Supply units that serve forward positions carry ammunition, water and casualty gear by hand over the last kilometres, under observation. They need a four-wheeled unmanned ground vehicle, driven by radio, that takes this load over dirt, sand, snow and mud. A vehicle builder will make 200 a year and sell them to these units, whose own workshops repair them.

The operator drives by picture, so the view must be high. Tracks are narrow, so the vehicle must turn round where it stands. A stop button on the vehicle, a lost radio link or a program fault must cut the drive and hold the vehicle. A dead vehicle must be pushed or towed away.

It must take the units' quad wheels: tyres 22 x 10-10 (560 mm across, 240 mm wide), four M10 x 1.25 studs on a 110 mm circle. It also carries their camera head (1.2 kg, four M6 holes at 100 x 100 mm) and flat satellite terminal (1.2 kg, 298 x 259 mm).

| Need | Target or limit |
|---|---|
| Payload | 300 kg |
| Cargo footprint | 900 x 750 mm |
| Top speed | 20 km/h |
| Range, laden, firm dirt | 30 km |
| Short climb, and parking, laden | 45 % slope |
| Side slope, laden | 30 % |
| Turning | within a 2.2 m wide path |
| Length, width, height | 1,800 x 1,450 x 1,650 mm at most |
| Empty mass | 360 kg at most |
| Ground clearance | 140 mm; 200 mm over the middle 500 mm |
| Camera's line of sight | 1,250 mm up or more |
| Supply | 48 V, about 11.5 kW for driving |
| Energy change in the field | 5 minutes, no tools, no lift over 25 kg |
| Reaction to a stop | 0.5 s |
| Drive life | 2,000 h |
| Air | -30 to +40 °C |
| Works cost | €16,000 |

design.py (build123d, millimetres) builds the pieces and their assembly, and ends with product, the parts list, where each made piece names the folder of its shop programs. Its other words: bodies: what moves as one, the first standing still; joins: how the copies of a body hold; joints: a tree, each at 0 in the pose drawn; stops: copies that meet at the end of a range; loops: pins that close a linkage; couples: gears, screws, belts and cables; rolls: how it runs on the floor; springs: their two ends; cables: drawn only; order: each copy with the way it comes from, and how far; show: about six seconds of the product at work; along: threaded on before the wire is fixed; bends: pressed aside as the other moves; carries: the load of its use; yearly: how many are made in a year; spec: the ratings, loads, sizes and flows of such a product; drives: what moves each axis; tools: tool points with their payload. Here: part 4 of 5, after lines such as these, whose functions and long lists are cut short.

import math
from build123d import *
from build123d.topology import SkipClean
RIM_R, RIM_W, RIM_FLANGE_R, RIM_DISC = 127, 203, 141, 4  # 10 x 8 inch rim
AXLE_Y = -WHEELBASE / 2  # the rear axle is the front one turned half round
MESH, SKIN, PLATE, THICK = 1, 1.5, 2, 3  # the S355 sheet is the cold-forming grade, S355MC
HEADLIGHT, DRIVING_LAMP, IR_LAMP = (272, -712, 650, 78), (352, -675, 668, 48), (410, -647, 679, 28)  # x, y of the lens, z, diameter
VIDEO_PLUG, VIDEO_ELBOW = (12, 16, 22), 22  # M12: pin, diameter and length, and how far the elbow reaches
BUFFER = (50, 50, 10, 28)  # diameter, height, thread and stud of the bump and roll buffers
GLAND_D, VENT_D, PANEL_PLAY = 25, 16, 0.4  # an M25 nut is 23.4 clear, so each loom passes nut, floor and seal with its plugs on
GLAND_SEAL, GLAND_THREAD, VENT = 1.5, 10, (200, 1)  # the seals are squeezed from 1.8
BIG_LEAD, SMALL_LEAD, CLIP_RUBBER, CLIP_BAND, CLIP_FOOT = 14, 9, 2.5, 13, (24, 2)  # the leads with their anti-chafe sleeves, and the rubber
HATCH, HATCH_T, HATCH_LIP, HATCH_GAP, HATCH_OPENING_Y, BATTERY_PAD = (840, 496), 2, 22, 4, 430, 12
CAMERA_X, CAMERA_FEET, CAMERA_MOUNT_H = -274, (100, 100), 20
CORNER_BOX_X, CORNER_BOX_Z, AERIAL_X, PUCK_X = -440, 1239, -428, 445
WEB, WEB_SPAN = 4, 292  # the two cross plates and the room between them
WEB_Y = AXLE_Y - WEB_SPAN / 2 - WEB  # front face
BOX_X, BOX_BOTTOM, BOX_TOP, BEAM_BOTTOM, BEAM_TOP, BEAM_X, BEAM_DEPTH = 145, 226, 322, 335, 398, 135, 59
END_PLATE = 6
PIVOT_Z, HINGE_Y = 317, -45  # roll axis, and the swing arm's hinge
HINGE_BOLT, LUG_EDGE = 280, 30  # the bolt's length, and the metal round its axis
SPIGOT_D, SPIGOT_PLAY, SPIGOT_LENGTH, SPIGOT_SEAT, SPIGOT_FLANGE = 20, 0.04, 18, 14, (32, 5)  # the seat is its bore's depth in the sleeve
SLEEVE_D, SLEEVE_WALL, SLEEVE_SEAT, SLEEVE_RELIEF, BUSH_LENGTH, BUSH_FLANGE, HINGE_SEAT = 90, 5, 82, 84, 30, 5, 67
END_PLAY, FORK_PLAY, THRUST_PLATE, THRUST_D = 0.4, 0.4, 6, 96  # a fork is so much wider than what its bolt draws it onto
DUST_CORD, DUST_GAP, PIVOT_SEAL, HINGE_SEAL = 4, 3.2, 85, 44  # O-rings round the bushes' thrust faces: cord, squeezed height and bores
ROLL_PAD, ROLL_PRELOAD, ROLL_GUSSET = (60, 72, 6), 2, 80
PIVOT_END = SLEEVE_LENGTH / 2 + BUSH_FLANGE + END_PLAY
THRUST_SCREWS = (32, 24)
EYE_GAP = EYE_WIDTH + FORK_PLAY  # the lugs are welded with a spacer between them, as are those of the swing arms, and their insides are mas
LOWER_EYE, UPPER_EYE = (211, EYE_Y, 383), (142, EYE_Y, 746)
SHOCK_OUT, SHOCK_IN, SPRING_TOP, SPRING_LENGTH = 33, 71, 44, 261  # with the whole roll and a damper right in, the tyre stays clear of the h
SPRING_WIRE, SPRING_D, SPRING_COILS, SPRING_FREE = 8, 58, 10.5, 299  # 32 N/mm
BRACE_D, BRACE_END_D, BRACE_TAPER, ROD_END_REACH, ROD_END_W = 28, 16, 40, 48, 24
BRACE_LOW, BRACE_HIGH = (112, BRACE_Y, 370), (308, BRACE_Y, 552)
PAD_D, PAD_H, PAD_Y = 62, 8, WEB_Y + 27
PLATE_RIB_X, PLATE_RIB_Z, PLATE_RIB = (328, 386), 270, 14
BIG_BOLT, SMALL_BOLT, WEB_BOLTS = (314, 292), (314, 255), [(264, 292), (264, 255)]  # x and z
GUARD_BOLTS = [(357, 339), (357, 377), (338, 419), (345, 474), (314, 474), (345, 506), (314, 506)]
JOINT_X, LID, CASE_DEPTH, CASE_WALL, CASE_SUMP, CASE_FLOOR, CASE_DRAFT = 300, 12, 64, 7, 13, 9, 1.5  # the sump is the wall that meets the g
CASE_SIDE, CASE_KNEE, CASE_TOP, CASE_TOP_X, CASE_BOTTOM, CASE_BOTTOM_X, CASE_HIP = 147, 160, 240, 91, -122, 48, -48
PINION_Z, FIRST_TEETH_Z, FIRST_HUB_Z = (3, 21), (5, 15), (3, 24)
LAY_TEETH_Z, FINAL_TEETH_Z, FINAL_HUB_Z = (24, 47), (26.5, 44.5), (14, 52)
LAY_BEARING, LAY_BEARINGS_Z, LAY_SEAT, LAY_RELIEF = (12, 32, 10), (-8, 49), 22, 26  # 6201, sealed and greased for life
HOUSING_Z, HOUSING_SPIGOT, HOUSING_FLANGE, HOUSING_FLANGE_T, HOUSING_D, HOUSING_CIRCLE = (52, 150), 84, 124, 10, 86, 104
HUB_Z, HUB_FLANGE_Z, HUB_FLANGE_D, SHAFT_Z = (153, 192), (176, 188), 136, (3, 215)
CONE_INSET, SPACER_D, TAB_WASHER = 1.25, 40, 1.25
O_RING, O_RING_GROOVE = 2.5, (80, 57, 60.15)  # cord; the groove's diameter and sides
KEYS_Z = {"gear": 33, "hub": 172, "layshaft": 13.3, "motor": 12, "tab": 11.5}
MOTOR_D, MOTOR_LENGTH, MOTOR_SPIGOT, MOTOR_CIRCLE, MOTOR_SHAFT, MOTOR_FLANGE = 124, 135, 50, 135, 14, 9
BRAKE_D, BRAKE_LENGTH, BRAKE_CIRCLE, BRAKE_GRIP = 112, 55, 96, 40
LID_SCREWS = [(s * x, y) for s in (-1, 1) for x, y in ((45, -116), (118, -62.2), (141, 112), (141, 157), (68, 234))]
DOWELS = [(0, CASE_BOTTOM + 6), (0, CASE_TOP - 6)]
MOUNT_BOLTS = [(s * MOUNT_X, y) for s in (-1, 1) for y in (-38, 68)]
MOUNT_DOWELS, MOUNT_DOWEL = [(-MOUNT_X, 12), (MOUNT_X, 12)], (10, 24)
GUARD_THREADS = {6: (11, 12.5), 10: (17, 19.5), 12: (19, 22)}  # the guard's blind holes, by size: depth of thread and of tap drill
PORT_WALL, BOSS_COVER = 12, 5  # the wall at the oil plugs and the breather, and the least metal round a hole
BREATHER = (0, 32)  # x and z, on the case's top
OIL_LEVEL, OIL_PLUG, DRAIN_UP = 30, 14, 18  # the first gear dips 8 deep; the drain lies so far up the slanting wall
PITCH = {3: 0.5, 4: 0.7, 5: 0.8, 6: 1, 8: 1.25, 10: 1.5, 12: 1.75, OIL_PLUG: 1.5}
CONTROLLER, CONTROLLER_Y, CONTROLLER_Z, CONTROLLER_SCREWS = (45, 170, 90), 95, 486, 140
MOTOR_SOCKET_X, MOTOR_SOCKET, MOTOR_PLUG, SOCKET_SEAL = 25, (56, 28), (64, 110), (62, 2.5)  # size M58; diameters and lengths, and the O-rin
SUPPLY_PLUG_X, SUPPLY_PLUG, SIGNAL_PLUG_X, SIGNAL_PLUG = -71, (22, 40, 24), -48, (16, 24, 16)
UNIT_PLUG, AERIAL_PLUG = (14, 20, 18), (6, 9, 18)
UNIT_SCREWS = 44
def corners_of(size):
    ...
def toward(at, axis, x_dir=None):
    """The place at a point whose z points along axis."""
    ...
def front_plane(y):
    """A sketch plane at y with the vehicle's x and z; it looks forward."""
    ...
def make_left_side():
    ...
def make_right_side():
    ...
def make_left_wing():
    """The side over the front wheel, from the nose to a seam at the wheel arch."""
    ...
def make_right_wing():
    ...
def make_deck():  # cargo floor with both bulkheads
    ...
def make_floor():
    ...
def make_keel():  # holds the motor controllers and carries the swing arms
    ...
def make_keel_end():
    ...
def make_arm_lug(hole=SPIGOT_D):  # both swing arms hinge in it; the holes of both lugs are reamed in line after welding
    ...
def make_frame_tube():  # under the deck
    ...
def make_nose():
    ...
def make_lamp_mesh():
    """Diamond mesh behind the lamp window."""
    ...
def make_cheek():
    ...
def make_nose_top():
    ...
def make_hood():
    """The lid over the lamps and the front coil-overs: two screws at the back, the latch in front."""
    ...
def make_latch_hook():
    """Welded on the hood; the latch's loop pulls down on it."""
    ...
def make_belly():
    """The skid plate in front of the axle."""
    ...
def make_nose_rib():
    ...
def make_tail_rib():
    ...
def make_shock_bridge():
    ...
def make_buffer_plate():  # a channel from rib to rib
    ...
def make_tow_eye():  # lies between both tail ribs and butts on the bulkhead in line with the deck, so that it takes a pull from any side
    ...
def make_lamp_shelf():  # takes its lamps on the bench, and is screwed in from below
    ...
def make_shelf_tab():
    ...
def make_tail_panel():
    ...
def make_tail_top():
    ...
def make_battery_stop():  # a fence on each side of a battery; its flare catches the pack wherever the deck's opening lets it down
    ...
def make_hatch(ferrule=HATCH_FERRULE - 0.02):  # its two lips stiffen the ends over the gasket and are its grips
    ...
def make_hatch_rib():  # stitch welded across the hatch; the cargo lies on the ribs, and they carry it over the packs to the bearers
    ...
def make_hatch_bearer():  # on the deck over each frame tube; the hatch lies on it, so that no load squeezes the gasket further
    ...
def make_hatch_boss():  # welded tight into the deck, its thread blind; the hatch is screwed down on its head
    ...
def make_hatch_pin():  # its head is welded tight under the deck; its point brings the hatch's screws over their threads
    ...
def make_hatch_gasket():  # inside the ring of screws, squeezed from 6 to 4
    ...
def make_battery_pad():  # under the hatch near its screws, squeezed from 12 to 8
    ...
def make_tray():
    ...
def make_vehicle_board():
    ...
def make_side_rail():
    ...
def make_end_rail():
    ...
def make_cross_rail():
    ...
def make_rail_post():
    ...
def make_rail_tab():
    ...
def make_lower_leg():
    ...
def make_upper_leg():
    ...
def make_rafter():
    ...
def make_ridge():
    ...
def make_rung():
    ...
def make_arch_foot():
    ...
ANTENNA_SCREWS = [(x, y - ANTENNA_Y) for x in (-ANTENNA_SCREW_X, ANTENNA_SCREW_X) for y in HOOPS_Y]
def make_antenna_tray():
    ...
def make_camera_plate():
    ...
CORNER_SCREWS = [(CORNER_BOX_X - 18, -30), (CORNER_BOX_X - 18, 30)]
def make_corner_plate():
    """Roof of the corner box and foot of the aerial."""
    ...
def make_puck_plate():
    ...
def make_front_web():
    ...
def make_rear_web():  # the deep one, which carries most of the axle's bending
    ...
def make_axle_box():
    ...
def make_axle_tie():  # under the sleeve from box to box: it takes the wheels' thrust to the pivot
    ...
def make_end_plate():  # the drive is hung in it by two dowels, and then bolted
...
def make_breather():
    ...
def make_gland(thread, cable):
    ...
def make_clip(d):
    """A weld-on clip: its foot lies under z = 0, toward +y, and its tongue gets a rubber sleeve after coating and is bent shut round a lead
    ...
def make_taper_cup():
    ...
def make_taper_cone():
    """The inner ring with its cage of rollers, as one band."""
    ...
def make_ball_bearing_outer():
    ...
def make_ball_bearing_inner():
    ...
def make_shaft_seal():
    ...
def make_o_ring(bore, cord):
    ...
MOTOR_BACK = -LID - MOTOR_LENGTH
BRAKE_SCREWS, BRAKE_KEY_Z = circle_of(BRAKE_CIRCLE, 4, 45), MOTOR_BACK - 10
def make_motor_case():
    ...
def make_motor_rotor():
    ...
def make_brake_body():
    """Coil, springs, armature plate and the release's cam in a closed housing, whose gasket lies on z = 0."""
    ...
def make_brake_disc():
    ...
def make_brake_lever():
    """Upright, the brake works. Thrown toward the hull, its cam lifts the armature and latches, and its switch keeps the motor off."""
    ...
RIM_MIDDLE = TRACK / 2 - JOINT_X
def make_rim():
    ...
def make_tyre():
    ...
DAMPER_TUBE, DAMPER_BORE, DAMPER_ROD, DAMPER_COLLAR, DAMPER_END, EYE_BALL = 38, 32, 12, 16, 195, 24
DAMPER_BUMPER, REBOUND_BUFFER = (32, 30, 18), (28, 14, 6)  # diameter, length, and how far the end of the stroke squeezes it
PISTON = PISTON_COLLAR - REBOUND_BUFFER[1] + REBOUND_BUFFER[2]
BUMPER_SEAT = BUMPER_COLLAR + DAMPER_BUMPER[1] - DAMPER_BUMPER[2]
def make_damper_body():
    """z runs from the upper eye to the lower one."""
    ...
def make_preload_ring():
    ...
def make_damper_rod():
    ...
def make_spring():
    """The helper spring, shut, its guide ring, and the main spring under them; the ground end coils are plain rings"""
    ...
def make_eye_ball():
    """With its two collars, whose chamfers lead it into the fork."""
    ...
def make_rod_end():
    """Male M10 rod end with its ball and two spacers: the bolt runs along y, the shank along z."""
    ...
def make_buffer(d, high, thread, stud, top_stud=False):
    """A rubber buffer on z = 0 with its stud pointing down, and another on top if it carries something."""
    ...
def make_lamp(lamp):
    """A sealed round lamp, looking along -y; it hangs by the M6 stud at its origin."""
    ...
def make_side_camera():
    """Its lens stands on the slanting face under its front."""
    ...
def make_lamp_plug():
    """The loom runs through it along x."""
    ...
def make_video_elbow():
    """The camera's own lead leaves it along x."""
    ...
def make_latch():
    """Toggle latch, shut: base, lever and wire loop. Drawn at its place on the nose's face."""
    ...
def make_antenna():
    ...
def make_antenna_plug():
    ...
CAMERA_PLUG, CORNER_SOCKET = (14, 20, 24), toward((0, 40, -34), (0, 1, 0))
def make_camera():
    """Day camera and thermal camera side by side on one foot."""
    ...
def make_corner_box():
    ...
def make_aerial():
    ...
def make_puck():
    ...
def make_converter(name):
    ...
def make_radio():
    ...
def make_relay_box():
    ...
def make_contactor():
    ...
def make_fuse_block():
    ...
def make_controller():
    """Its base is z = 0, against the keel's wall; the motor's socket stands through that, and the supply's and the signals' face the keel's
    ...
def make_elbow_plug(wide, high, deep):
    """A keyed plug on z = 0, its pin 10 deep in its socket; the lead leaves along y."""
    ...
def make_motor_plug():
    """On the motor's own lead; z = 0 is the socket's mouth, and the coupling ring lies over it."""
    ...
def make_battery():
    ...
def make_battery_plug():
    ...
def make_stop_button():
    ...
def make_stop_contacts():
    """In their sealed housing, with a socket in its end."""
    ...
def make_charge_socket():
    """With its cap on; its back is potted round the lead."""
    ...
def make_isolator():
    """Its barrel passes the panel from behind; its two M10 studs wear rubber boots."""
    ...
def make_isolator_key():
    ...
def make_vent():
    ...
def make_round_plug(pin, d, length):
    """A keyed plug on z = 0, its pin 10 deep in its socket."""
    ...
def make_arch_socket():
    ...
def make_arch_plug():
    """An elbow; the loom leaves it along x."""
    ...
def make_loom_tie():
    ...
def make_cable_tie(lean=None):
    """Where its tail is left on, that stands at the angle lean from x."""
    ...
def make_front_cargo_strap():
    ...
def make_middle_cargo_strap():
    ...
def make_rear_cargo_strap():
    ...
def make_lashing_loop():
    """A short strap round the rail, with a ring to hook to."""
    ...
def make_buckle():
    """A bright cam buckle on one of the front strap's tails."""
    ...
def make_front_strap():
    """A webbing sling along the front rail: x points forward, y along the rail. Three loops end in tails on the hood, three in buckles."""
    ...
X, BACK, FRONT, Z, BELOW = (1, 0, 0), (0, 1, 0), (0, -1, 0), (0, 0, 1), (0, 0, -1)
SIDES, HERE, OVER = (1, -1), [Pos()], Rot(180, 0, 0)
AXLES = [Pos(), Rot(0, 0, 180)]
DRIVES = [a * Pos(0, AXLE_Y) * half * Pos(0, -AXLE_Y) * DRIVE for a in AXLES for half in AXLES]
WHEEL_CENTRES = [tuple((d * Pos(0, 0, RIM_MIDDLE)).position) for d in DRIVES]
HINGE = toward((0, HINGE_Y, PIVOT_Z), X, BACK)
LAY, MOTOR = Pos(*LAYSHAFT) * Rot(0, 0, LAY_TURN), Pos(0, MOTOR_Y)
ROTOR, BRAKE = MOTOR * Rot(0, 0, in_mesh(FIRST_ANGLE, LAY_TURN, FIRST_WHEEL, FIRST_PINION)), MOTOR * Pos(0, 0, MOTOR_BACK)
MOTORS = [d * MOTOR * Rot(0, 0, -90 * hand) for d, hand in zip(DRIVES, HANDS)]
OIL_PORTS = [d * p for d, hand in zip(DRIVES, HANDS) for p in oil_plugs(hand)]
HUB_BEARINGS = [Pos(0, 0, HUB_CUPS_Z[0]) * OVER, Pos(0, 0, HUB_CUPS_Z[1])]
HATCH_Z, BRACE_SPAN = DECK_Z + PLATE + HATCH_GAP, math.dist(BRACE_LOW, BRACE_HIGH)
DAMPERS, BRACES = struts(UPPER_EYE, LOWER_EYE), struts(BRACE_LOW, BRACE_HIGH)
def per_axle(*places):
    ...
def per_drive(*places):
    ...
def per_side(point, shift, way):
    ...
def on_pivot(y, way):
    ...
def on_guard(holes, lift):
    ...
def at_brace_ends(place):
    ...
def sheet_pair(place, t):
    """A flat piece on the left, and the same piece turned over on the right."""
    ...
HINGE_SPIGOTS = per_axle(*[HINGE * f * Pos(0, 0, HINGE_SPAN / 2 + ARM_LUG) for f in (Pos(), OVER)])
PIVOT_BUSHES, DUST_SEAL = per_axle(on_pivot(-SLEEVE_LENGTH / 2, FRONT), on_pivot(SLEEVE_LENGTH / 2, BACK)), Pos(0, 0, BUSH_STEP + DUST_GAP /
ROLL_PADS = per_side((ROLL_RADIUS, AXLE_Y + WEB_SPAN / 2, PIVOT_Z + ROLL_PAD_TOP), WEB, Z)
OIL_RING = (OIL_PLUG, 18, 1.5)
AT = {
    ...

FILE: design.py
    "Hinge nipple": per_axle(HINGE * HINGE_NIPPLE),
    "Thrust plate": per_axle(on_pivot(-PIVOT_END, FRONT)),
    "Thrust screw": per_axle(*[on_pivot(-PIVOT_END - THRUST_PLATE, FRONT) * Pos(x, y) for x, y in corners_of(THRUST_SCREWS)]),
    "Hinge sleeve": per_axle(HINGE),
    "Hinge spigot": HINGE_SPIGOTS,
    "Hinge bolt": [p * Pos(0, 0, SPIGOT_FLANGE[1]) for p in HINGE_SPIGOTS[0::2]],
    "Hinge nut": [p * Pos(0, 0, SPIGOT_FLANGE[1]) for p in HINGE_SPIGOTS[1::2]],
    # Axles
    "Front web": AXLES,
    "Rear web": per_axle(Location(front_plane(AXLE_Y + WEB_SPAN / 2 + WEB))),
    "Pivot sleeve": per_axle(on_pivot(0, BACK)),
    "Axle box": [d * DRIVE.inverse() * Pos(0, AXLE_Y) for d in DRIVES],
    "Axle tie": per_axle(Pos(0, AXLE_Y, PIVOT_Z - SLEEVE_D / 2)),
    "End plate": per_drive(Pos(0, 0, -LID)),
    "Shock lug": per_side(LOWER_EYE, EYE_GAP / 2 + WEB, FRONT),
    "Roll pad": ROLL_PADS,
    "Roll gusset": [p * toward((0, 0, -ROLL_PAD[2]), X, BACK) for p in ROLL_PADS],
    "Pivot bush": PIVOT_BUSHES,
    "Pivot dust seal": [b * DUST_SEAL for b in PIVOT_BUSHES],
    "Pivot nipple": per_axle(on_pivot(0, BACK) * PIVOT_NIPPLE),
    "Bump pad": per_axle(Pos(0, PAD_Y, BEAM_TOP)),
    "Pad screw": per_axle(Pos(0, PAD_Y, BEAM_TOP + PAD_H - 0.18)),
    "Pad nut": per_axle(Pos(0, PAD_Y, BEAM_TOP - WEB) * OVER),
    "Left guard": AXLES,
    "Right guard": AXLES,
    "Guard bolt": on_guard(GUARD_BOLTS, THICK),
    "Box plate": [a * toward((0, WEB_Y - THICK / 2, 0), (0, -s, 0), (s, 0, 0)) for a in AXLES for s in SIDES],
    "Plate rib": per_axle(*sheet_pair(Pos(0, WEB_Y - THICK, PLATE_RIB_Z), THICK)),
    "Big washer": on_guard([BIG_BOLT], 2 * THICK),
    "Big bolt": on_guard([BIG_BOLT], 3 * THICK),
    "Small bolt": on_guard([SMALL_BOLT], 2 * THICK),
    "Web bolt": on_guard(WEB_BOLTS, 2 * THICK),
    "Web nut": [p * OVER for p in on_guard(WEB_BOLTS, THICK - WEB)],
    "Mount bolt": per_drive(*[Pos(x, y, -LID - END_PLATE) * OVER for x, y in MOUNT_BOLTS]),
    "Brace": [b * Pos(0, 0, BRACE_SPAN / 2) for b in BRACES],
    "Rod end": at_brace_ends(Pos()),
    "Rod end nut": at_brace_ends(Pos(0, 0, (BRACE_SPAN - BRACE_LENGTH) / 2) * OVER),
    "Upper brace bolt": per_side(BRACE_HIGH, -ROD_END_W / 2 - THICK, FRONT),
    "Upper brace nut": per_side(BRACE_HIGH, ROD_END_W / 2, BACK),
    "Lower brace bolt": per_side(BRACE_LOW, ROD_END_W / 2, BACK),
    "Lower brace nut": per_side(BRACE_LOW, -ROD_END_W / 2 - WEB, FRONT),
    # Coil-overs
    "Damper body": DAMPERS,
    "Preload ring": [d * Pos(0, 0, SPRING_TOP) for d in DAMPERS],
    "Damper rod": DAMPERS,
    "Damper bumper": [d * Pos(0, 0, BUMPER_SEAT - DAMPER_BUMPER[1]) for d in DAMPERS],
    "Rebound buffer": [d * Pos(0, 0, PISTON) for d in DAMPERS],
    "Spring": [d * Pos(0, 0, SPRING_TOP) for d in DAMPERS],
    "Upper eye ball": per_side(UPPER_EYE, 0, FRONT),
    "Lower eye ball": per_side(LOWER_EYE, 0, FRONT),
    "Upper eye bolt": per_side(UPPER_EYE, -EYE_GAP / 2 - WEB, FRONT),
    "Upper eye nut": per_side(UPPER_EYE, EYE_GAP / 2 + WEB, BACK),
    "Eye washer": per_side(LOWER_EYE, -EYE_GAP / 2 - WEB, FRONT),
    "Lower eye bolt": per_side(LOWER_EYE, -EYE_GAP / 2 - WEB - 2.5, FRONT),
    "Lower eye nut": per_side(LOWER_EYE, EYE_GAP / 2 + WEB, BACK),
    # Wheel drives
    "Left gear case": DRIVES[0::2],
    "Right gear case": DRIVES[1::2],
    "Breather": per_drive(toward((BREATHER[0], CASE_TOP, BREATHER[1]), (0, 1, 0))),
    "Oil ring": OIL_PORTS,
    "Oil plug": [p * Pos(0, 0, OIL_RING[2]) for p in OIL_PORTS],
    "Dowel": per_drive(*[Pos(x, y, -11) for x, y in DOWELS]),
    "Case lid": DRIVES,
    "Mount dowel": per_drive(*[Pos(x, y, -1 - MOUNT_DOWEL[1]) for x, y in MOUNT_DOWELS]),
    "Lid screw": per_drive(*[Pos(x, y, -LID) * OVER for x, y in LID_SCREWS]),
    "Hub housing": DRIVES,
    "Housing O-ring": per_drive(Pos(0, 0, sum(O_RING_GROOVE[1:]) / 2)),
    "Housing screw": per_drive(*[Pos(x, y, FLANGE_TOP) for x, y in HUB_SCREWS]),
    "Hub bearing cup": per_drive(*HUB_BEARINGS),
    "Hub bearing cone": per_drive(*HUB_BEARINGS),
    "Bearing spacer": DRIVES,
    "Shaft seal": per_drive(Pos(0, 0, HOUSING_Z[1]) * OVER),
    "Wheel shaft": DRIVES,
    "Gear key": per_drive(GEAR_KEY),
    "Hub key": per_drive(HUB_KEY),
    "Final gear": DRIVES,
    "Tab washer": per_drive(Pos(0, 0, FINAL_HUB_Z[0]) * OVER),
    "Shaft nut": per_drive(Pos(0, 0, FINAL_HUB_Z[0] - TAB_WASHER) * OVER),
    "Wheel hub": DRIVES,
    "Wheel stud": per_drive(*[Pos(x, y, HUB_FLANGE_Z[0]) * OVER for x, y in STUDS]),
    "Hub nut": per_drive(Pos(0, 0, HUB_Z[1])),
    "Rim": per_drive(Pos(0, 0, RIM_MIDDLE)),
    "Tyre": [toward(c, X, BELOW) for c in WHEEL_CENTRES],
    "Wheel nut": per_drive(*[Pos(x, y, HUB_FLANGE_Z[1] + RIM_DISC) for x, y in STUDS]),
    "Layshaft": per_drive(LAY),
    "Layshaft key": per_drive(LAY * key_place(LAY_SEAT, "layshaft", KEYS_Z["layshaft"])),
    "First gear": per_drive(LAY),
    "Lay bearing inner": per_drive(*[LAY * Pos(0, 0, z) for z in LAY_BEARINGS_Z]),
    "Lay bearing outer": per_drive(*[LAY * Pos(0, 0, z) for z in LAY_BEARINGS_Z]),
    "Motor case": MOTORS,
    "Motor rotor": per_drive(ROTOR),
    "Motor screw": per_drive(*[Pos(x, y, -LID - MOTOR_FLANGE) * OVER for x, y in MOTOR_SCREWS]),
    "Motor key": per_drive(ROTOR * key_place(MOTOR_SHAFT, "motor", KEYS_Z["motor"])),
    "Motor pinion": per_drive(ROTOR),
    "Pinion washer": per_drive(ROTOR * Pos(0, 0, PINION_Z[1])),
    "Pinion screw": per_drive(ROTOR * Pos(0, 0, PINION_Z[1] + 2)),
    "Brake key": per_drive(ROTOR * key_place(MOTOR_SHAFT, "motor", BRAKE_KEY_Z)),
    "Brake disc": per_drive(ROTOR * Pos(0, 0, MOTOR_BACK)),
    "Brake body": per_drive(BRAKE),
    "Brake lever": per_drive(BRAKE),
    "Brake screw": per_drive(*[BRAKE * Pos(x, y, -BRAKE_GRIP) * OVER for x, y in BRAKE_SCREWS]),
}


def placed(piece, places):
    return [place * piece for place in places]


if __name__ == "__main__":
    assembly = Compound(children=[
        *placed(make_deck(), AT["Deck"]),  # Deck
        *placed(make_floor(), AT["Floor"]),  # Floor
        *placed(make_left_side(), AT["Left side"]),  # Left side
        *placed(make_right_side(), AT["Right side"]),  # Right side
        *placed(make_left_wing(), AT["Left wing"]),  # Left wing
        *placed(make_right_wing(), AT["Right wing"]),  # Right wing
        *placed(make_keel(), AT["Keel"]),  # Keel
        *placed(make_keel_end(), AT["Keel end"]),  # Keel end
        *placed(make_arm_lug(), AT["Arm lug"]),  # Arm lug
        *placed(make_frame_tube(), AT["Frame tube"]),  # Frame tube
        *placed(make_battery_stop(), AT["Battery stop"]),  # Battery stop
        *placed(make_nose(), AT["Nose"]),  # Nose
        *placed(make_lamp_mesh(), AT["Lamp mesh"]),  # Lamp mesh
        *placed(make_cheek(), AT["Cheek"]),  # Cheek
        *placed(make_lamp_shelf(), AT["Lamp shelf"]),  # Lamp shelf
        *placed(make_shelf_tab(), AT["Shelf tab"]),  # Shelf tab
        *placed(make_clinch_nut(6), AT["Shelf nut"]),  # Shelf nut
        *placed(make_cap_screw(6, 12), AT["Shelf screw"]),  # Shelf screw
        *placed(make_nose_top(), AT["Nose top"]),  # Nose top
        *placed(make_belly(), AT["Belly"]),  # Belly
        *placed(make_nose_rib(), AT["Nose rib"]),  # Nose rib
        *placed(make_tail_rib(), AT["Tail rib"]),  # Tail rib
        *placed(make_shock_bridge(), AT["Shock bridge"]),  # Shock bridge
        *placed(make_buffer_plate(), AT["Buffer plate"]),  # Buffer plate
        *placed(make_tow_eye(), AT["Tow eye"]),  # Tow eye
        *placed(make_tail_panel(), AT["Tail panel"]),  # Tail panel
        *placed(make_tail_top(), AT["Tail top"]),  # Tail top
        *placed(make_side_rail(), AT["Side rail"]),  # Side rail
        *placed(make_end_rail(), AT["End rail"]),  # End rail
        *placed(make_cross_rail(), AT["Cross rail"]),  # Cross rail
        *placed(make_rail_post(), AT["Rail post"]),  # Rail post
        *placed(make_rail_tab(), AT["Rail tab"]),  # Rail tab
        *placed(make_hood(), AT["Hood"]),  # Hood
        *placed(make_latch_hook(), AT["Latch hook"]),  # Latch hook
        *placed(make_latch(), AT["Latch"]),  # Latch
        *placed(make_button_screw(4, 10), AT["Latch screw"]),  # Latch screw
        *placed(make_clinch_nut(4), AT["Latch nut"]),  # Latch nut
        *placed(make_button_screw(6, 10), AT["Hood screw"]),  # Hood screw
        *placed(make_clinch_nut(6), AT["Hood nut"]),  # Hood nut
        *placed(make_hatch_boss(), AT["Hatch boss"]),  # Hatch boss
        *placed(make_hatch_pin(), AT["Hatch pin"]),  # Hatch pin
        *placed(make_hatch_bearer(), AT["Hatch bearer"]),  # Hatch bearer
        *placed(make_hatch_gasket(), AT["Hatch gasket"]),  # Hatch gasket
        *placed(make_hatch(), AT["Hatch"]),  # Hatch
        *placed(make_hatch_rib(), AT["Hatch rib"]),  # Hatch rib
        *placed(make_battery_pad(), AT["Battery pad"]),  # Battery pad
        *placed(make_hatch_screw(), AT["Hatch screw"]),  # Hatch screw
        *placed(make_buffer(*BUFFER), AT["Bump buffer"]),  # Bump buffer
        *placed(make_weld_nut(10), AT["Buffer nut"]),  # Buffer nut
        *placed(make_lamp(HEADLIGHT), AT["Headlight"]),  # Headlight
        *placed(make_lamp(DRIVING_LAMP), AT["Driving lamp"]),  # Driving lamp
        *placed(make_lamp(IR_LAMP), AT["Infrared lamp"]),  # Infrared lamp
        *placed(make_side_camera(), AT["Wheel camera"]),  # Wheel camera
        *placed(make_lock_nut(6), AT["Lamp nut"]),  # Lamp nut
        *placed(make_lamp_plug(), AT["Lamp plug"]),  # Lamp plug
        *placed(make_video_elbow(), AT["Video elbow"]),  # Video elbow
        *placed(make_battery(), AT["Battery"]),  # Battery
        *placed(make_battery_plug(), AT["Battery plug"]),  # Battery plug
        *placed(make_controller(), AT["Motor controller"]),  # Motor controller
        *placed(make_ring(5.7, 10, 1), AT["Controller seal"]),  # Controller seal
        *placed(make_button_screw(5, 12), AT["Controller screw"]),  # Controller screw
        *placed(make_o_ring(*SOCKET_SEAL), AT["Socket O-ring"]),  # Socket O-ring
        *placed(make_elbow_plug(*SUPPLY_PLUG), AT["Supply plug"]),  # Supply plug
        *placed(make_elbow_plug(*SIGNAL_PLUG), AT["Signal plug"]),  # Signal plug
        *placed(make_motor_plug(), AT["Motor plug"]),  # Motor plug
        *placed(make_ring(5, 7.1, 12), AT["Tray post"]),  # Tray post
        *placed(make_tray(), AT["Tray"]),  # Tray
        *placed(make_cap_screw(5, 10), AT["Tray screw"]),  # Tray screw
        *placed(make_converter("Converter 12 V"), AT["Converter 12 V"]),  # Converter 12 V
        *placed(make_converter("Converter 24 V"), AT["Converter 24 V"]),  # Converter 24 V
        *placed(make_contactor(), AT["Contactor"]),  # Contactor
        *placed(make_fuse_block(), AT["Fuse block"]),  # Fuse block
        *placed(make_relay_box(), AT["Relay box"]),  # Relay box
        *placed(make_radio(), AT["Radio"]),  # Radio
        *placed(make_cap_screw(4, 8), AT["Unit screw"]),  # Unit screw
        *placed(make_round_plug(*UNIT_PLUG), AT["Unit plug"]),  # Unit plug
        *placed(make_round_plug(*UNIT_PLUG), AT["Radio plug"]),  # Radio plug
        *placed(make_round_plug(*VIDEO_PLUG), AT["Video plug"]),  # Video plug
        *placed(make_round_plug(*AERIAL_PLUG), AT["Aerial plug"]),  # Aerial plug
        *placed(make_ring(3, 4.2, 10), AT["Board post"]),  # Board post
        *placed(make_vehicle_board(), AT["Vehicle board"]),  # Vehicle board
        *placed(make_cap_screw(3, 8), AT["Board screw"]),  # Board screw

        *placed(make_ring(GLAND_D, GLAND_D + 4, GLAND_SEAL), AT["Big gland seal"]),  # Big gland seal
        *placed(make_ring(GLAND_D, GLAND_D + 4, GLAND_SEAL), AT["Small gland seal"]),  # Small gland seal
        *placed(make_ring(VENT_D, VENT_D + 4, GLAND_SEAL), AT["Vent seal"]),  # Vent seal
        *placed(make_gland(GLAND_D, BIG_LEAD), AT["Big gland"]),  # Big gland
        *placed(make_nut(GLAND_D, 32, 6), AT["Big gland nut"]),  # Big gland nut
        *placed(make_gland(GLAND_D, SMALL_LEAD), AT["Small gland"]),  # Small gland
        *placed(make_vent(), AT["Hull vent"]),  # Hull vent
        *placed(make_nut(GLAND_D, 32, 6), AT["Small gland nut"]),  # Small gland nut
        *placed(make_nut(VENT_D, 22, 5), AT["Vent nut"]),  # Vent nut
        *placed(make_clip(BIG_LEAD), AT["Big clip"]),  # Big clip
        *placed(make_clip(SMALL_LEAD), AT["Small clip"]),  # Small clip
        *placed(make_stop_button(), AT["Stop button"]),  # Stop button
        *placed(make_stop_contacts(), AT["Stop contacts"]),  # Stop contacts
        *placed(make_round_plug(*UNIT_PLUG), AT["Stop plug"]),  # Stop plug
        *placed(make_isolator(), AT["Isolator"]),  # Isolator
        *placed(make_isolator_key(), AT["Isolator key"]),  # Isolator key
        *placed(make_nut(22, 27, 6), AT["Switch nut"]),  # Switch nut
        *placed(make_charge_socket(), AT["Charge socket"]),  # Charge socket
        *placed(make_nut(30, 36, 6), AT["Charge nut"]),  # Charge nut
        *placed(make_arch_socket(), AT["Arch socket"]),  # Arch socket
        *placed(make_nut(GLAND_D, 32, 6), AT["Socket nut"]),  # Socket nut
        *placed(make_arch_plug(), AT["Arch plug"]),  # Arch plug
        *placed(make_arch_foot(), AT["Arch foot"]),  # Arch foot
        *placed(make_lower_leg(), AT["Lower leg"]),  # Lower leg
        *placed(make_upper_leg(), AT["Upper leg"]),  # Upper leg
        *placed(make_rafter(), AT["Rafter"]),  # Rafter
        *placed(make_ridge(), AT["Ridge"]),  # Ridge
        *placed(make_rung(), AT["Rung"]),  # Rung
        *placed(make_camera_plate(), AT["Camera plate"]),  # Camera plate
        *placed(make_corner_plate(), AT["Corner plate"]),  # Corner plate
        *placed(make_puck_plate(), AT["Puck plate"]),  # Puck plate
        *placed(make_hex_bolt(8, 16), AT["Foot bolt"]),  # Foot bolt
        *placed(make_weld_nut(8), AT["Foot nut"]),  # Foot nut
        *placed(make_antenna_tray(), AT["Antenna tray"]),  # Antenna tray
        *placed(make_antenna(), AT["Antenna"]),  # Antenna
        *placed(make_antenna_plug(), AT["Antenna plug"]),  # Antenna plug
        *placed(make_cap_screw(5, 12), AT["Antenna screw"]),  # Antenna screw
        *placed(make_buffer(20, CAMERA_MOUNT_H, 6, 18, True), AT["Camera mount"]),  # Camera mount
        *placed(make_lock_nut(6), AT["Camera nut"]),  # Camera nut
        *placed(make_camera(), AT["Camera"]),  # Camera
        *placed(make_round_plug(*CAMERA_PLUG), AT["Camera plug"]),  # Camera plug
        *placed(make_corner_box(), AT["Corner box"]),  # Corner box
        *placed(make_round_plug(*CAMERA_PLUG), AT["Corner plug"]),  # Corner plug
        *placed(make_cap_screw(4, 10), AT["Corner screw"]),  # Corner screw
        *placed(make_aerial(), AT["Aerial"]),  # Aerial
        *placed(make_puck(), AT["Cellular aerial"]),  # Cellular aerial
        *placed(make_nut(16, 22, 5), AT["Puck nut"]),  # Puck nut
        *placed(make_loom_tie(), AT["Loom tie"]),  # Loom tie
        *placed(make_cable_tie(), AT["Cable tie"]),  # Cable tie
        *placed(make_cable_tie(25), AT["Ridge tie"]),  # Ridge tie
        *placed(make_cable_tie(165), AT["Rafter tie"]),  # Rafter tie
        *placed(make_front_cargo_strap(), AT["Front cargo strap"]),  # Front cargo strap
        *placed(make_middle_cargo_strap(), AT["Middle cargo strap"]),  # Middle cargo strap
        *placed(make_rear_cargo_strap(), AT["Rear cargo strap"]),  # Rear cargo strap
        *placed(make_lashing_loop(), AT["Lashing loop"]),  # Lashing loop
        *placed(make_front_strap(), AT["Front strap"]),  # Front strap
        *placed(make_buckle(), AT["Buckle"]),  # Buckle
        *placed(make_hinge_tube(), AT["Hinge tube"]),  # Hinge tube
        *placed(make_spindle(), AT["Spindle"]),  # Spindle
        *placed(make_spindle_plug(), AT["Spindle plug"]),  # Spindle plug
        *placed(make_arm_plate(), AT["Arm plate"]),  # Arm plate
        *placed(make_stop_plate(), AT["Stop plate"]),  # Stop plate
        *placed(make_buffer(*BUFFER), AT["Roll buffer"]),  # Roll buffer
        *placed(make_lock_nut(10), AT["Roll buffer nut"]),  # Roll buffer nut
        *placed(make_hinge_bush(), AT["Hinge bush"]),  # Hinge bush
        *placed(make_o_ring(HINGE_SEAL, DUST_CORD), AT["Hinge dust seal"]),  # Hinge dust seal
        *placed(make_grease_nipple(), AT["Hinge nipple"]),  # Hinge nipple
        *placed(make_thrust_plate(), AT["Thrust plate"]),  # Thrust plate
        *placed(make_hex_bolt(6, 20), AT["Thrust screw"]),  # Thrust screw
        *placed(make_hinge_sleeve(), AT["Hinge sleeve"]),  # Hinge sleeve
        *placed(make_hinge_spigot(), AT["Hinge spigot"]),  # Hinge spigot
        *placed(make_hex_bolt(12, HINGE_BOLT), AT["Hinge bolt"]),  # Hinge bolt
        *placed(make_nut(12, HEXAGON[12][0], 12), AT["Hinge nut"]),  # Hinge nut
        *placed(make_front_web(), AT["Front web"]),  # Front web
        *placed(make_rear_web(), AT["Rear web"]),  # Rear web
        *placed(make_pivot_sleeve(), AT["Pivot sleeve"]),  # Pivot sleeve
        *placed(make_axle_box(), AT["Axle box"]),  # Axle box
        *placed(make_axle_tie(), AT["Axle tie"]),  # Axle tie
        *placed(make_end_plate(), AT["End plate"]),  # End plate
        *placed(make_shock_lug(), AT["Shock lug"]),  # Shock lug
        *placed(make_roll_pad(), AT["Roll pad"]),  # Roll pad
        *placed(make_roll_gusset(), AT["Roll gusset"]),  # Roll gusset
        *placed(make_pivot_bush(), AT["Pivot bush"]),  # Pivot bush
        *placed(make_o_ring(PIVOT_SEAL, DUST_CORD), AT["Pivot dust seal"]),  # Pivot dust seal
        *placed(make_grease_nipple(), AT["Pivot nipple"]),  # Pivot nipple
        *placed(make_bump_pad(), AT["Bump pad"]),  # Bump pad
        *placed(make_countersunk_screw(6, 20), AT["Pad screw"]),  # Pad screw
        *placed(make_clinch_nut(6), AT["Pad nut"]),  # Pad nut
        *placed(make_left_guard(), AT["Left guard"]),  # Left guard
        *placed(make_right_guard(), AT["Right guard"]),  # Right guard
        *placed(make_hex_bolt(6, 12), AT["Guard bolt"]),  # Guard bolt
        *placed(make_box_plate(), AT["Box plate"]),  # Box plate
        *placed(make_plate_rib(), AT["Plate rib"]),  # Plate rib
        *placed(make_ring(13, 37, 3), AT["Big washer"]),  # Big washer
        *placed(make_hex_bolt(12, 25), AT["Big bolt"]),  # Big bolt
        *placed(make_hex_bolt(10, 20), AT["Small bolt"]),  # Small bolt
        *placed(make_hex_bolt(10, 20), AT["Web bolt"]),  # Web bolt
        *placed(make_lock_nut(10), AT["Web nut"]),  # Web nut
        *placed(make_hex_bolt(8, 35), AT["Mount bolt"]),  # Mount bolt
        *placed(make_brace(), AT["Brace"]),  # Brace
        *placed(make_rod_end(), AT["Rod end"]),  # Rod end
        *placed(make_nut(10, 16, 5), AT["Rod end nut"]),  # Rod end nut
        *placed(make_hex_bolt(10, 45), AT["Upper brace bolt"]),  # Upper brace bolt
        *placed(make_lock_nut(10), AT["Upper brace nut"]),  # Upper brace nut
        *placed(make_hex_bolt(10, 40), AT["Lower brace bolt"]),  # Lower brace bolt
        *placed(make_weld_nut(10), AT["Lower brace nut"]),  # Lower brace nut
        *placed(make_damper_body(), AT["Damper body"]),  # Damper body
        *placed(make_preload_ring(), AT["Preload ring"]),  # Preload ring
        *placed(make_damper_rod(), AT["Damper rod"]),  # Damper rod
        *placed(make_ring(DAMPER_COLLAR, *DAMPER_BUMPER[:2]), AT["Damper bumper"]),  # Damper bumper
        *placed(make_ring(DAMPER_COLLAR, *REBOUND_BUFFER[:2]), AT["Rebound buffer"]),  # Rebound buffer
        *placed(make_spring(), AT["Spring"]),  # Spring
        *placed(make_eye_ball(), AT["Upper eye ball"]),  # Upper eye ball
        *placed(make_eye_ball(), AT["Lower eye ball"]),  # Lower eye ball
        *placed(make_hex_bolt(10, 50), AT["Upper eye bolt"]),  # Upper eye bolt
        *placed(make_lock_nut(10), AT["Upper eye nut"]),  # Upper eye nut
        *placed(make_ring(10.5, 30, 2.5), AT["Eye washer"]),  # Eye washer
        *placed(make_hex_bolt(10, 50), AT["Lower eye bolt"]),  # Lower eye bolt
        *placed(make_weld_nut(10), AT["Lower eye nut"]),  # Lower eye nut
        *placed(make_left_gear_case(), AT["Left gear case"]),  # Left gear case
        *placed(make_right_gear_case(), AT["Right gear case"]),  # Right gear case
        *placed(make_breather(), AT["Breather"]),  # Breather
        *placed(make_ring(*OIL_RING), AT["Oil ring"]),  # Oil ring
        *placed(make_oil_plug(), AT["Oil plug"]),  # Oil plug
        *placed(make_dowel(6, 20), AT["Dowel"]),  # Dowel
        *placed(make_case_lid(), AT["Case lid"]),  # Case lid
        *placed(make_dowel(*MOUNT_DOWEL), AT["Mount dowel"]),  # Mount dowel
        *placed(make_cap_screw(6, 25), AT["Lid screw"]),  # Lid screw
        *placed(make_hub_housing(), AT["Hub housing"]),  # Hub housing
        *placed(make_o_ring(O_RING_GROOVE[0], O_RING), AT["Housing O-ring"]),  # Housing O-ring
        *placed(make_cap_screw(8, 20), AT["Housing screw"]),  # Housing screw
        *placed(make_taper_cup(), AT["Hub bearing cup"]),  # Hub bearing cup
        *placed(make_taper_cone(), AT["Hub bearing cone"]),  # Hub bearing cone
        *placed(make_bearing_spacer(), AT["Bearing spacer"]),  # Bearing spacer
        *placed(make_shaft_seal(), AT["Shaft seal"]),  # Shaft seal
        *placed(make_wheel_shaft(), AT["Wheel shaft"]),  # Wheel shaft
        *placed(make_key("wheel"), AT["Gear key"]),  # Gear key
        *placed(make_key("wheel"), AT["Hub key"]),  # Hub key
        *placed(make_final_gear(), AT["Final gear"]),  # Final gear
        *placed(make_tab_washer(), AT["Tab washer"]),  # Tab washer
        *placed(make_shaft_nut(), AT["Shaft nut"]),  # Shaft nut
        *placed(make_wheel_hub(), AT["Wheel hub"]),  # Wheel hub
        *placed(make_wheel_stud(), AT["Wheel stud"]),  # Wheel stud
        *placed(make_nut(24, 36, 19, 50), AT["Hub nut"]),  # Hub nut
        *placed(make_rim(), AT["Rim"]),  # Rim
        *placed(make_tyre(), AT["Tyre"]),  # Tyre
        *placed(make_nut(10, 15, 11, 21), AT["Wheel nut"]),  # Wheel nut
        *placed(make_layshaft(), AT["Layshaft"]),  # Layshaft
        *placed(make_key("layshaft"), AT["Layshaft key"]),  # Layshaft key
        *placed(make_first_gear(), AT["First gear"]),  # First gear
        *placed(make_ball_bearing_inner(), AT["Lay bearing inner"]),  # Lay bearing inner
        *placed(make_ball_bearing_outer(), AT["Lay bearing outer"]),  # Lay bearing outer
        *placed(make_motor_case(), AT["Motor case"]),  # Motor case
        *placed(make_motor_rotor(), AT["Motor rotor"]),  # Motor rotor
        *placed(make_cap_screw(6, 20), AT["Motor screw"]),  # Motor screw
        *placed(make_key("motor"), AT["Motor key"]),  # Motor key
        *placed(make_motor_pinion(), AT["Motor pinion"]),  # Motor pinion
        *placed(make_ring(4.3, 20, 2), AT["Pinion washer"]),  # Pinion washer
        *placed(make_cap_screw(4, 12), AT["Pinion screw"]),  # Pinion screw
        *placed(make_key("motor"), AT["Brake key"]),  # Brake key
        *placed(make_brake_disc(), AT["Brake disc"]),  # Brake disc
        *placed(make_brake_body(), AT["Brake body"]),  # Brake body
        *placed(make_brake_lever(), AT["Brake lever"]),  # Brake lever
        *placed(make_cap_screw(5, 50), AT["Brake screw"]),  # Brake screw
    ])


# ---- The product
BLACK, ANODISED, WEBBING = "#2b2d31 paint", "#1e1f22 anodised", "#1f2022 fabric"


def made(material, finish, threads=()):
    return {"material": material, "finish": finish} | ({"threads": threads} if threads else {})


def bought(name, finish, grams, material, threads=()):
    return {"bought": name, "grams": grams} | made(material, finish, threads)


def standard(name, finish=None):
    return {"bought": name} | ({"finish": finish} if finish else {})


def male(d, z0, z1, pitch=None):
    return {"male": True, "d": d, "pitch": pitch or PITCH[d], "from": [0, 0, z0], "to": [0, 0, z1]}


def female(d, start, end, pitch=None):
    return {"male": False, "d": d, "pitch": pitch or PITCH[d], "from": list(start), "to": list(end)}


def thread_in(place, d, depth):
    return female(d, place.position, (place * Pos(0, 0, -depth)).position)


def weld_nut(d):
    return bought(f"square weld nut DIN 928 M{d}", BLACK, {8: 7, 10: 13}[d], "mild steel S235", [female(d, (0, 0, 0), (0, 0, WELD_NUT[d][1]))])


def case_threads(hand):
    return [thread_in(place, d, PORT_WALL) for place, d in case_ports(hand)] + [thread_in(place, d, GUARD_THREADS[d][0]) for place, d in guard_holes(hand)]


WHEEL = "quad wheel: tubeless tyre 22 x 10-10, 6 ply, 218 kg, on a steel rim 10 x 8, 4 x 110"
SLING = "webbing sling 25 mm with three lashing loops and three cam buckles"
DAMPER = "coil-over damper 370 mm between spherical eyes, stroke 104 with bump stop and rebound buffer, bore 10"
BUFFER_NAME = "rubber buffer 50 x 50, 55 Shore A, 230 N/mm, M10 stud"
MOTOR_NAME = "sealed brushless motor 48 V 3 kW, 4750 rpm, 6 N m at 71 A, 12.7 N m peak at 150 A, with Hall sensors, thermistor, oil seal, lead 3 x 16 mm2 and a steel brake face"
BRAKE_NAME = "enclosed spring-applied brake 10 N m, 24 V 25 W, IP66, bore 14, with latching hand release and its switch"
STOP_NAME = "emergency stop button 22 mm, 40 mm head, twist release, 2 NC in a sealed housing with socket, IP67 front and back"
ISOLATOR_NAME = "battery isolator switch 58 V 300 A, IP67, with key and two booted M10 studs"
NIPPLE = bought("straight cone-headed grease nipple, M6 taper thread", "zinc steel", 3, "free-cutting steel 11SMnPb30", [male(6, 0, -5.5)])
GLAND_WASHER = bought("sealing washer for an M25 cable gland", "black rubber", 0.4, "rubber EPDM")
GLAND_NUT = bought("gland lock nut M25 x 1.5", "black plastic", 4, "PA6", [female(GLAND_D, (0, 0, 0), (0, 0, 6), 1.5)])
UNIT_THREADS = [thread_in(Pos(s * UNIT_SCREWS / 2, 0) * OVER, 4, 9) for s in SIDES]
PIECES = {
    # Hull
    "Deck": made("mild steel S235", BLACK),
    "Floor": made("mild steel S235", BLACK),
    "Left side": made("mild steel S235", BLACK),
    "Right side": made("mild steel S235", BLACK),
    "Left wing": made("mild steel S235", BLACK),
    "Right wing": made("mild steel S235", BLACK),
    "Keel": made("mild steel S235", BLACK),
    "Keel end": made("mild steel S235", BLACK),
    "Arm lug": made("structural steel S355", BLACK),
    "Frame tube": made("structural steel S355", BLACK),
    "Battery stop": made("mild steel S235", BLACK),
    "Nose": made("mild steel S235", BLACK),
    "Lamp mesh": made("stainless steel 304", BLACK),
    "Cheek": made("mild steel S235", BLACK),
    "Lamp shelf": made("aluminium 5052-H32", BLACK),
    "Shelf tab": made("mild steel S235", BLACK),
    "Shelf nut": standard("CLINCH M6"),
    "Shelf screw": standard("ISO4762 M6x12", "blackened steel"),
    "Nose top": made("mild steel S235", BLACK),
    "Belly": made("mild steel S235", BLACK),
    "Nose rib": made("mild steel S235", BLACK),
    "Tail rib": made("mild steel S235", BLACK),
    "Shock bridge": made("structural steel S355", BLACK),
    "Buffer plate": made("structural steel S355", BLACK),
    "Tow eye": made("structural steel S355", BLACK),
    "Tail panel": made("mild steel S235", BLACK),
    "Tail top": made("mild steel S235", BLACK),
    "Side rail": made("mild steel S235", BLACK),
    "End rail": made("mild steel S235", BLACK),
    "Cross rail": made("mild steel S235", BLACK),
    "Rail post": made("mild steel S235", BLACK),
    "Rail tab": made("mild steel S235", BLACK),
    "Hood": made("mild steel S235", BLACK),
    "Latch hook": made("mild steel S235", BLACK),
    "Latch": bought("toggle latch 75 x 20 with wire loop, 500 N", "blackened steel", 60, "mild steel S235"),
    "Latch screw": standard("ISO7380 M4x10", "blackened steel"),
    "Latch nut": standard("CLINCH M4"),
    "Hood screw": standard("ISO7380 M6x10"),
    "Hood nut": standard("CLINCH M6"),
    "Hatch boss": made("mild steel S235", BLACK),
    "Hatch pin": made("mild steel S235", BLACK),
    "Hatch bearer": made("mild steel S235", BLACK),
    "Hatch gasket": bought("soft EPDM sponge strip 8 x 6, self-adhesive, 2.5 m", "black rubber", 16, "foam"),
    "Hatch": made("aluminium 5052-H32", BLACK),
    "Hatch rib": made("aluminium 6063-T6", BLACK),
    "Battery pad": made("foam", "black rubber"),
    "Hatch screw": bought("captive panel screw M6 x 12 with folding ring, press-in", "stainless steel", 14, "stainless steel 304", [male(6, -HATCH_T, -12)]),
    "Bump buffer": bought(BUFFER_NAME, "black rubber", 150, "rubber NR", [male(BUFFER[2], 0, -BUFFER[3])]),
    "Buffer nut": weld_nut(10),
    # Lamps
    "Headlight": bought("sealed LED headlight 78 mm, 12 V 15 W, M6 stud", "chrome", 260, "aluminium A380", [male(6, 0, 12)]),
    "Driving lamp": bought("sealed LED lamp 48 mm, 12 V 6 W, M6 stud", "chrome", 110, "aluminium A380", [male(6, 0, 12)]),
    "Infrared lamp": bought("sealed infrared LED lamp 28 mm, 850 nm, 12 V 3 W, M6 stud", "chrome", 50, "aluminium A380", [male(6, 0, 12)]),
    "Wheel camera": bought("sealed analogue camera 12 V 1 W, looking 60 degrees down, M6 stud", "grey plastic", 70, "aluminium A380", [male(6, 0, 12)]),
    "Lamp nut": standard("ISO7040 M6"),
    "Lamp plug": bought("keyed sealed M8 tee plug, 4 poles, 4 A", "black plastic", 8, "PA6"),
    "Video elbow": bought("keyed sealed M12 elbow plug, 4 poles: 12 V and a screened video pair", "black plastic", 16, "PA6"),
    # Electrics
    "Battery": bought("lithium-ion battery pack 48 V 52 Ah with handle, protection board, thermistor and 150 A fuse", "dark grey paint", 21000, "aluminium 5052-H32"),
    "Battery plug": bought("keyed two-pole battery plug 175 A", "grey plastic", 160, "PC"),
    "Motor controller": bought("brushless motor controller 48 V, 80 A steady, 150 A peak, 60 A supply limit, CAN, gate drivers and brake output on a 24 V input, keyed sockets", "aluminium", 1100, "aluminium 6063-T6", [female(5, (x, 0, 0), (x, 0, 12)) for x in (-CONTROLLER_SCREWS / 2, CONTROLLER_SCREWS / 2)]),
    "Controller seal": bought("bonded seal M5, 5.7 x 10 x 1, nitrile", "zinc steel", 0.4, "mild steel S235"),
    "Controller screw": standard("ISO7380 M5x12"),
    "Socket O-ring": bought("O-ring 62 x 2.5, NBR 70", "black rubber", 1.3, "rubber NBR"),
    "Supply plug": bought("keyed two-pole elbow plug 90 A", "black plastic", 30, "PA6"),
    "Signal plug": bought("keyed through plug, 4 poles, 8 A", "black plastic", 8, "PA6"),
    "Motor plug": bought("keyed sealed motor plug M58 with cord grip, 3 x 150 A and 9 signal poles", "zinc steel", 450, "aluminium A380"),
    "Tray post": standard("STANDOFF M5x12"),
    "Tray": made("aluminium 5052-H32", "aluminium"),
    "Tray screw": standard("ISO4762 M5x10"),
    "Converter 12 V": bought("sealed DC-DC converter 48 V to 12 V, 20 A", "aluminium", 300, "aluminium A380", UNIT_THREADS),
    "Converter 24 V": bought("sealed DC-DC converter 48 V to 24 V, 10 A", "aluminium", 300, "aluminium A380", UNIT_THREADS),
    "Contactor": bought("sealed DC contactor 300 A with precharge and mirror contact, coil 12 V 4 W", "black plastic", 430, "PA6-GF30 V0", UNIT_THREADS),
    "Fuse block": bought("covered bus bars 58 V 300 A with four 80 A, one 40 A and two 10 A fuses", "black plastic", 480, "PA6-GF30 V0", UNIT_THREADS),
    "Relay box": bought("fuse and relay box with five blade fuses, 3 to 10 A, and a force-guided relay with mirror contact, coil 12 V 1 W, 24 V 10 A", "black plastic", 190, "PA6-GF30 V0", UNIT_THREADS),
    "Radio": bought("radio receiver, video transmitter and cellular router, 12 V 14 W, with two current-limited M12 camera ports and two SMA aerial sockets", "black paint", 220, "aluminium 6063-T6", UNIT_THREADS),
    "Unit screw": standard("ISO4762 M4x8"),
    "Unit plug": bought("keyed and coded round plug, up to 12 poles, 20 A", "black plastic", 14, "PA6"),
    "Radio plug": bought("keyed screened round plug, 16 poles of 5 A", "black plastic", 16, "PA6"),
    "Video plug": bought("keyed M12 plug, 4 poles: 12 V and a screened video pair", "black plastic", 12, "PA6"),
    "Aerial plug": bought("SMA coax plug, 50 ohm", "brass", 4, "brass C360"),
    "Board post": standard("STANDOFF M3x10"),
    "Vehicle board": made("FR4", "green plastic"),
    "Board screw": standard("ISO4762 M3x8"),
    "Big gland seal": GLAND_WASHER,
    "Small gland seal": GLAND_WASHER,
    "Vent seal": bought("sealing washer for an M16 cable gland", "black rubber", 0.2, "rubber EPDM"),
    "Big gland": bought("split cable gland M25 x 1.5 with split insert for 14 mm, IP68", "black plastic", 18, "PA6", [male(GLAND_D, 0, -GLAND_THREAD, 1.5)]),
    "Big gland nut": GLAND_NUT,
    "Small gland": bought("split cable gland M25 x 1.5 with split insert for 9 mm, IP68", "black plastic", 20, "PA6", [male(GLAND_D, 0, -GLAND_THREAD, 1.5)]),
    "Hull vent": bought("membrane pressure vent M16 x 1.5, IP68", "black plastic", 6, "PA6", [male(VENT_D, 0, -GLAND_THREAD, 1.5)]),
    "Small gland nut": GLAND_NUT,
    "Vent nut": bought("gland lock nut M16 x 1.5", "black plastic", 2, "PA6", [female(VENT_D, (0, 0, 0), (0, 0, 5), 1.5)]),
    "Big clip": bought("weld-on steel cable clip with rubber-sleeved tongue, for 14 mm", BLACK, 9, "mild steel S235"),
    "Small clip": bought("weld-on steel cable clip with rubber-sleeved tongue, for 9 mm", BLACK, 7, "mild steel S235"),
    "Stop button": bought(STOP_NAME, "red plastic", 28, "PA6", [male(22, 0, -13, 1.5)]),
    "Stop contacts": bought(STOP_NAME, "grey plastic", 28, "PA6"),
    "Stop plug": bought("keyed sealed round plug, 4 poles, IP67", "black plastic", 14, "PA6"),
    "Isolator": bought(ISOLATOR_NAME, "black plastic", 190, "PA6-GF30 V0", [male(22, 0, 16, 1.5)]),
    "Isolator key": bought(ISOLATOR_NAME, "red plastic", 10, "PA6"),
    "Switch nut": bought("panel lock nut M22 x 1.5", "zinc steel", 10, "brass C360", [female(22, (0, 0, 0), (0, 0, 6), 1.5)]),
    "Charge socket": bought("keyed charge socket M30, 58 V 40 A, finger-safe, with cap and potted lead, IP67", "black plastic", 70, "PA6-GF30 V0", [male(30, 0, -16, 1.5)]),
    "Charge nut": bought("panel lock nut M30 x 1.5", "zinc steel", 18, "brass C360", [female(30, (0, 0, 0), (0, 0, 6), 1.5)]),
    "Arch socket": bought("keyed circular panel socket M25, 16 poles of 5 A and 2 coax, with potted lead, IP67", "black plastic", 45, "PA6", [male(GLAND_D, 0, -16, 1.5)]),
    "Socket nut": GLAND_NUT,
    "Arch plug": bought("keyed circular elbow plug, 16 poles and 2 coax, IP67", "black plastic", 45, "PA6"),
    # Arch
    "Arch foot": made("mild steel S235", BLACK),
    "Lower leg": made("mild steel S235", BLACK),
    "Upper leg": made("mild steel S235", BLACK),
    "Rafter": made("mild steel S235", BLACK),
    "Ridge": made("mild steel S235", BLACK),
    "Rung": made("mild steel S235", BLACK),
    "Camera plate": made("mild steel S235", BLACK),
    "Corner plate": made("mild steel S235", BLACK),
    "Puck plate": made("mild steel S235", BLACK),
    "Foot bolt": standard("ISO4017 M8x16", "blackened steel"),
    "Foot nut": weld_nut(8),
    "Antenna tray": made("aluminium 5052-H32", BLACK),
    "Antenna": bought("flat satellite terminal 298 x 259, 24 V 40 W", "#26282b plastic", 1160, "PC", [female(5, (x, y, 0), (x, y, 12)) for x, y in ANTENNA_SCREWS]),
    "Antenna plug": bought("keyed sealed plug for the satellite terminal", "black plastic", 20, "PA6"),
    "Antenna screw": standard("ISO4762 M5x12", "blackened steel"),
    "Camera mount": bought("rubber buffer 20 x 20, two M6 studs 18 long", "black rubber", 23, "rubber NR", [male(6, 0, -18), male(6, CAMERA_MOUNT_H, CAMERA_MOUNT_H + 18)]),
    "Camera nut": standard("ISO7040 M6", "blackened steel"),
    "Camera": bought("sealed day and thermal camera head, 12 V 8 W", "#2c2f31 paint", 1200, "aluminium 6061-T6", [female(6, (x, y, 0), (x, y, 10)) for x, y in corners_of(CAMERA_FEET)]),
    "Camera plug": bought("keyed sealed plug with cord grip for the camera head", "black plastic", 25, "PA6"),
    "Corner box": bought("sealed radio head with driving camera, 12 V 5 W", "black plastic", 280, "ASA", [*[female(4, (x - CORNER_BOX_X, y, 0), (x - CORNER_BOX_X, y, -10)) for x, y in CORNER_SCREWS], female(6, (AERIAL_X - CORNER_BOX_X, 0, 0), (AERIAL_X - CORNER_BOX_X, 0, -12))]),
    "Corner plug": bought("keyed sealed plug with cord grip for the radio head", "black plastic", 25, "PA6"),
    "Corner screw": standard("ISO4762 M4x10", "blackened steel"),
    "Aerial": bought("mushroom video aerial 5.8 GHz, screw foot", "#2c2f31 plastic", 30, "ASA", [male(6, 0, -12)]),
    "Cellular aerial": bought("cellular and navigation puck aerial, M16 stud", "black plastic", 90, "ASA", [male(16, 0, -14, 1.5)]),
    "Puck nut": bought("panel lock nut M16 x 1.5", "blackened steel", 6, "brass C360", [female(16, (0, 0, 0), (0, 0, 5), 1.5)]),
    "Loom tie": bought("cable tie 4.8 x 250, black nylon, 220 N", "black plastic", 1.5, "PA6"),
    "Cable tie": bought("cable tie 4.8 x 200, black nylon, 220 N", "black plastic", 1.5, "PA6"),
    "Ridge tie": bought("cable tie 4.8 x 200, black nylon, 220 N", "black plastic", 1.5, "PA6"),
    "Rafter tie": bought("cable tie 4.8 x 200, black nylon, 220 N", "black plastic", 1.5, "PA6"),
    # Straps
    "Front cargo strap": bought("cargo strap 25 mm x 2 m with cam buckle", WEBBING, 110, "fabric"),
    "Middle cargo strap": bought("cargo strap 25 mm x 2.2 m with cam buckle", WEBBING, 115, "fabric"),
    "Rear cargo strap": bought("cargo strap 25 mm x 2.5 m with cam buckle", WEBBING, 120, "fabric"),
    "Lashing loop": bought("webbing lashing loop 25 mm with ring", WEBBING, 25, "fabric"),
    "Front strap": bought(SLING, WEBBING, 180, "fabric"),
    "Buckle": bought(SLING, "zinc steel", 40, "zinc"),
    # Swing arms
    "Hinge tube": made("structural steel S355", BLACK),
    "Spindle": made("structural steel S355", BLACK),
    "Spindle plug": made("structural steel S355", BLACK),
    "Arm plate": made("structural steel S355", BLACK),
    "Stop plate": made("structural steel S355", BLACK),
    "Roll buffer": bought(BUFFER_NAME, "black rubber", 150, "rubber NR", [male(BUFFER[2], 0, -BUFFER[3])]),
    "Roll buffer nut": standard("ISO7040 M10"),
    "Hinge bush": made("phenolic laminate", "brown plastic"),
    "Hinge dust seal": bought("O-ring 44 x 4, NBR 70", "black rubber", 2.4, "rubber NBR"),
    "Hinge nipple": NIPPLE,
    "Thrust plate": made("structural steel S355", BLACK),
    "Thrust screw": standard("ISO4017 M6x20"),
    "Hinge sleeve": made("stainless steel 304", "stainless steel"),
    "Hinge spigot": made("alloy steel 42CrMo4", "zinc steel"),
    "Hinge bolt": bought(f"hexagon bolt ISO 4014 M12 x {HINGE_BOLT}, 10.9", "zinc steel", 262, "bolt steel 23MnB4", [male(12, 49 - HINGE_BOLT, -HINGE_BOLT)]),
    "Hinge nut": bought("all-metal lock nut ISO 7042 M12, class 10, tightened to 90 N m", "zinc steel", 17, "bolt steel 23MnB4", [female(12, (0, 0, 0), (0, 0, 12))]),
    # Axles
    "Front web": made("structural steel S355", BLACK),
    "Rear web": made("structural steel S355", BLACK),
    "Pivot sleeve": made("structural steel S355", BLACK),
    "Axle box": made("structural steel S355", BLACK),
    "Axle tie": made("structural steel S355", BLACK),
    "End plate": made("structural steel S355", BLACK),
    "Shock lug": made("structural steel S355", BLACK),
    "Roll pad": made("structural steel S355", BLACK),
    "Roll gusset": made("structural steel S355", BLACK),
    "Pivot bush": made("phenolic laminate", "brown plastic"),
    "Pivot dust seal": bought("O-ring 85 x 4, NBR 70", "black rubber", 4.4, "rubber NBR"),
    "Pivot nipple": NIPPLE,
    "Bump pad": made("aluminium 6061-T6", "aluminium"),
    "Pad screw": standard("ISO10642 M6x20"),
    "Pad nut": standard("CLINCH M6"),
    "Left guard": made("mild steel S235", BLACK),
    "Right guard": made("mild steel S235", BLACK),
    "Guard bolt": standard("ISO4017 M6x12"),
    "Box plate": made("mild steel S235", BLACK),
    "Plate rib": made("mild steel S235", BLACK),
    "Big washer": bought("large washer ISO 7093 M12", "zinc steel", 22, "mild steel S235"),
    "Big bolt": standard("ISO4017 M12x25"),
    "Small bolt": standard("ISO4017 M10x20"),
    "Web bolt": standard("ISO4017 M10x20"),
    "Web nut": standard("ISO7040 M10"),
    "Mount bolt": standard("ISO4017 M8x35"),
    "Brace": made("aluminium 6061-T6", ANODISED),
    "Rod end": bought("rod end M10, male, bore 10, 14 kN, with two spacers", "chrome", 70, "steel C45", [male(10, 19, ROD_END_REACH)]),
    "Rod end nut": standard("ISO4035 M10"),
    "Upper brace bolt": standard("ISO4017 M10x45"),
    "Upper brace nut": standard("ISO7040 M10"),
    "Lower brace bolt": standard("ISO4017 M10x40"),
    "Lower brace nut": weld_nut(10),
    # Coil-overs
    "Damper body": bought(DAMPER, "black paint", 700, "steel C45", [male(DAMPER_TUBE, 30, 90, 1.5)]),
    "Preload ring": bought("spring seat ring M38 x 1.5, self-locking", "black paint", 45, "aluminium 6061-T6", [female(DAMPER_TUBE, (0, 0, -8), (0, 0, 10), 1.5)]),
    "Damper rod": bought(DAMPER, "blackened steel", 450, "steel C45"),
    "Damper bumper": bought(DAMPER, "black rubber", 12, "foam"),
    "Rebound buffer": bought(DAMPER, "black rubber", 8, "rubber NBR"),
    "Spring": bought(f"coil-over spring set {SPRING_D} outside, {SPRING_FREE} free: main spring 32 N/mm, helper spring 8.5 N/mm and guide ring", "black paint", 900, "spring steel"),
    "Upper eye ball": bought(DAMPER, "stainless steel", 45, "bearing steel 100Cr6"),
    "Lower eye ball": bought(DAMPER, "stainless steel", 45, "bearing steel 100Cr6"),
    "Upper eye bolt": standard("ISO4017 M10x50"),
    "Upper eye nut": standard("ISO7040 M10"),
    "Eye washer": bought("large washer ISO 7093 M10", "zinc steel", 12, "mild steel S235"),
    "Lower eye bolt": standard("ISO4017 M10x50"),
    "Lower eye nut": weld_nut(10),
    # Wheel drives
    "Left gear case": made("aluminium A356", BLACK, case_threads(1)),
    "Right gear case": made("aluminium A356", BLACK, case_threads(-1)),
    "Breather": bought("gearbox breather M8", "blackened steel", 12, "brass C360", [male(8, 0, -10)]),
    "Oil ring": bought("flat sealing ring DIN 7603 14 x 18 x 1.5, copper", "copper", 1.3, "copper"),
    "Oil plug": bought("screw plug DIN 908 M14 x 1.5, steel, hexagon socket 6", "zinc steel", 19, "mild steel S235", [male(OIL_PLUG, 0, -12)]),
    "Dowel": standard("ISO2338 6x20"),
    "Case lid": made("aluminium 6061-T6", BLACK),
    "Mount dowel": standard("ISO2338 10x24"),
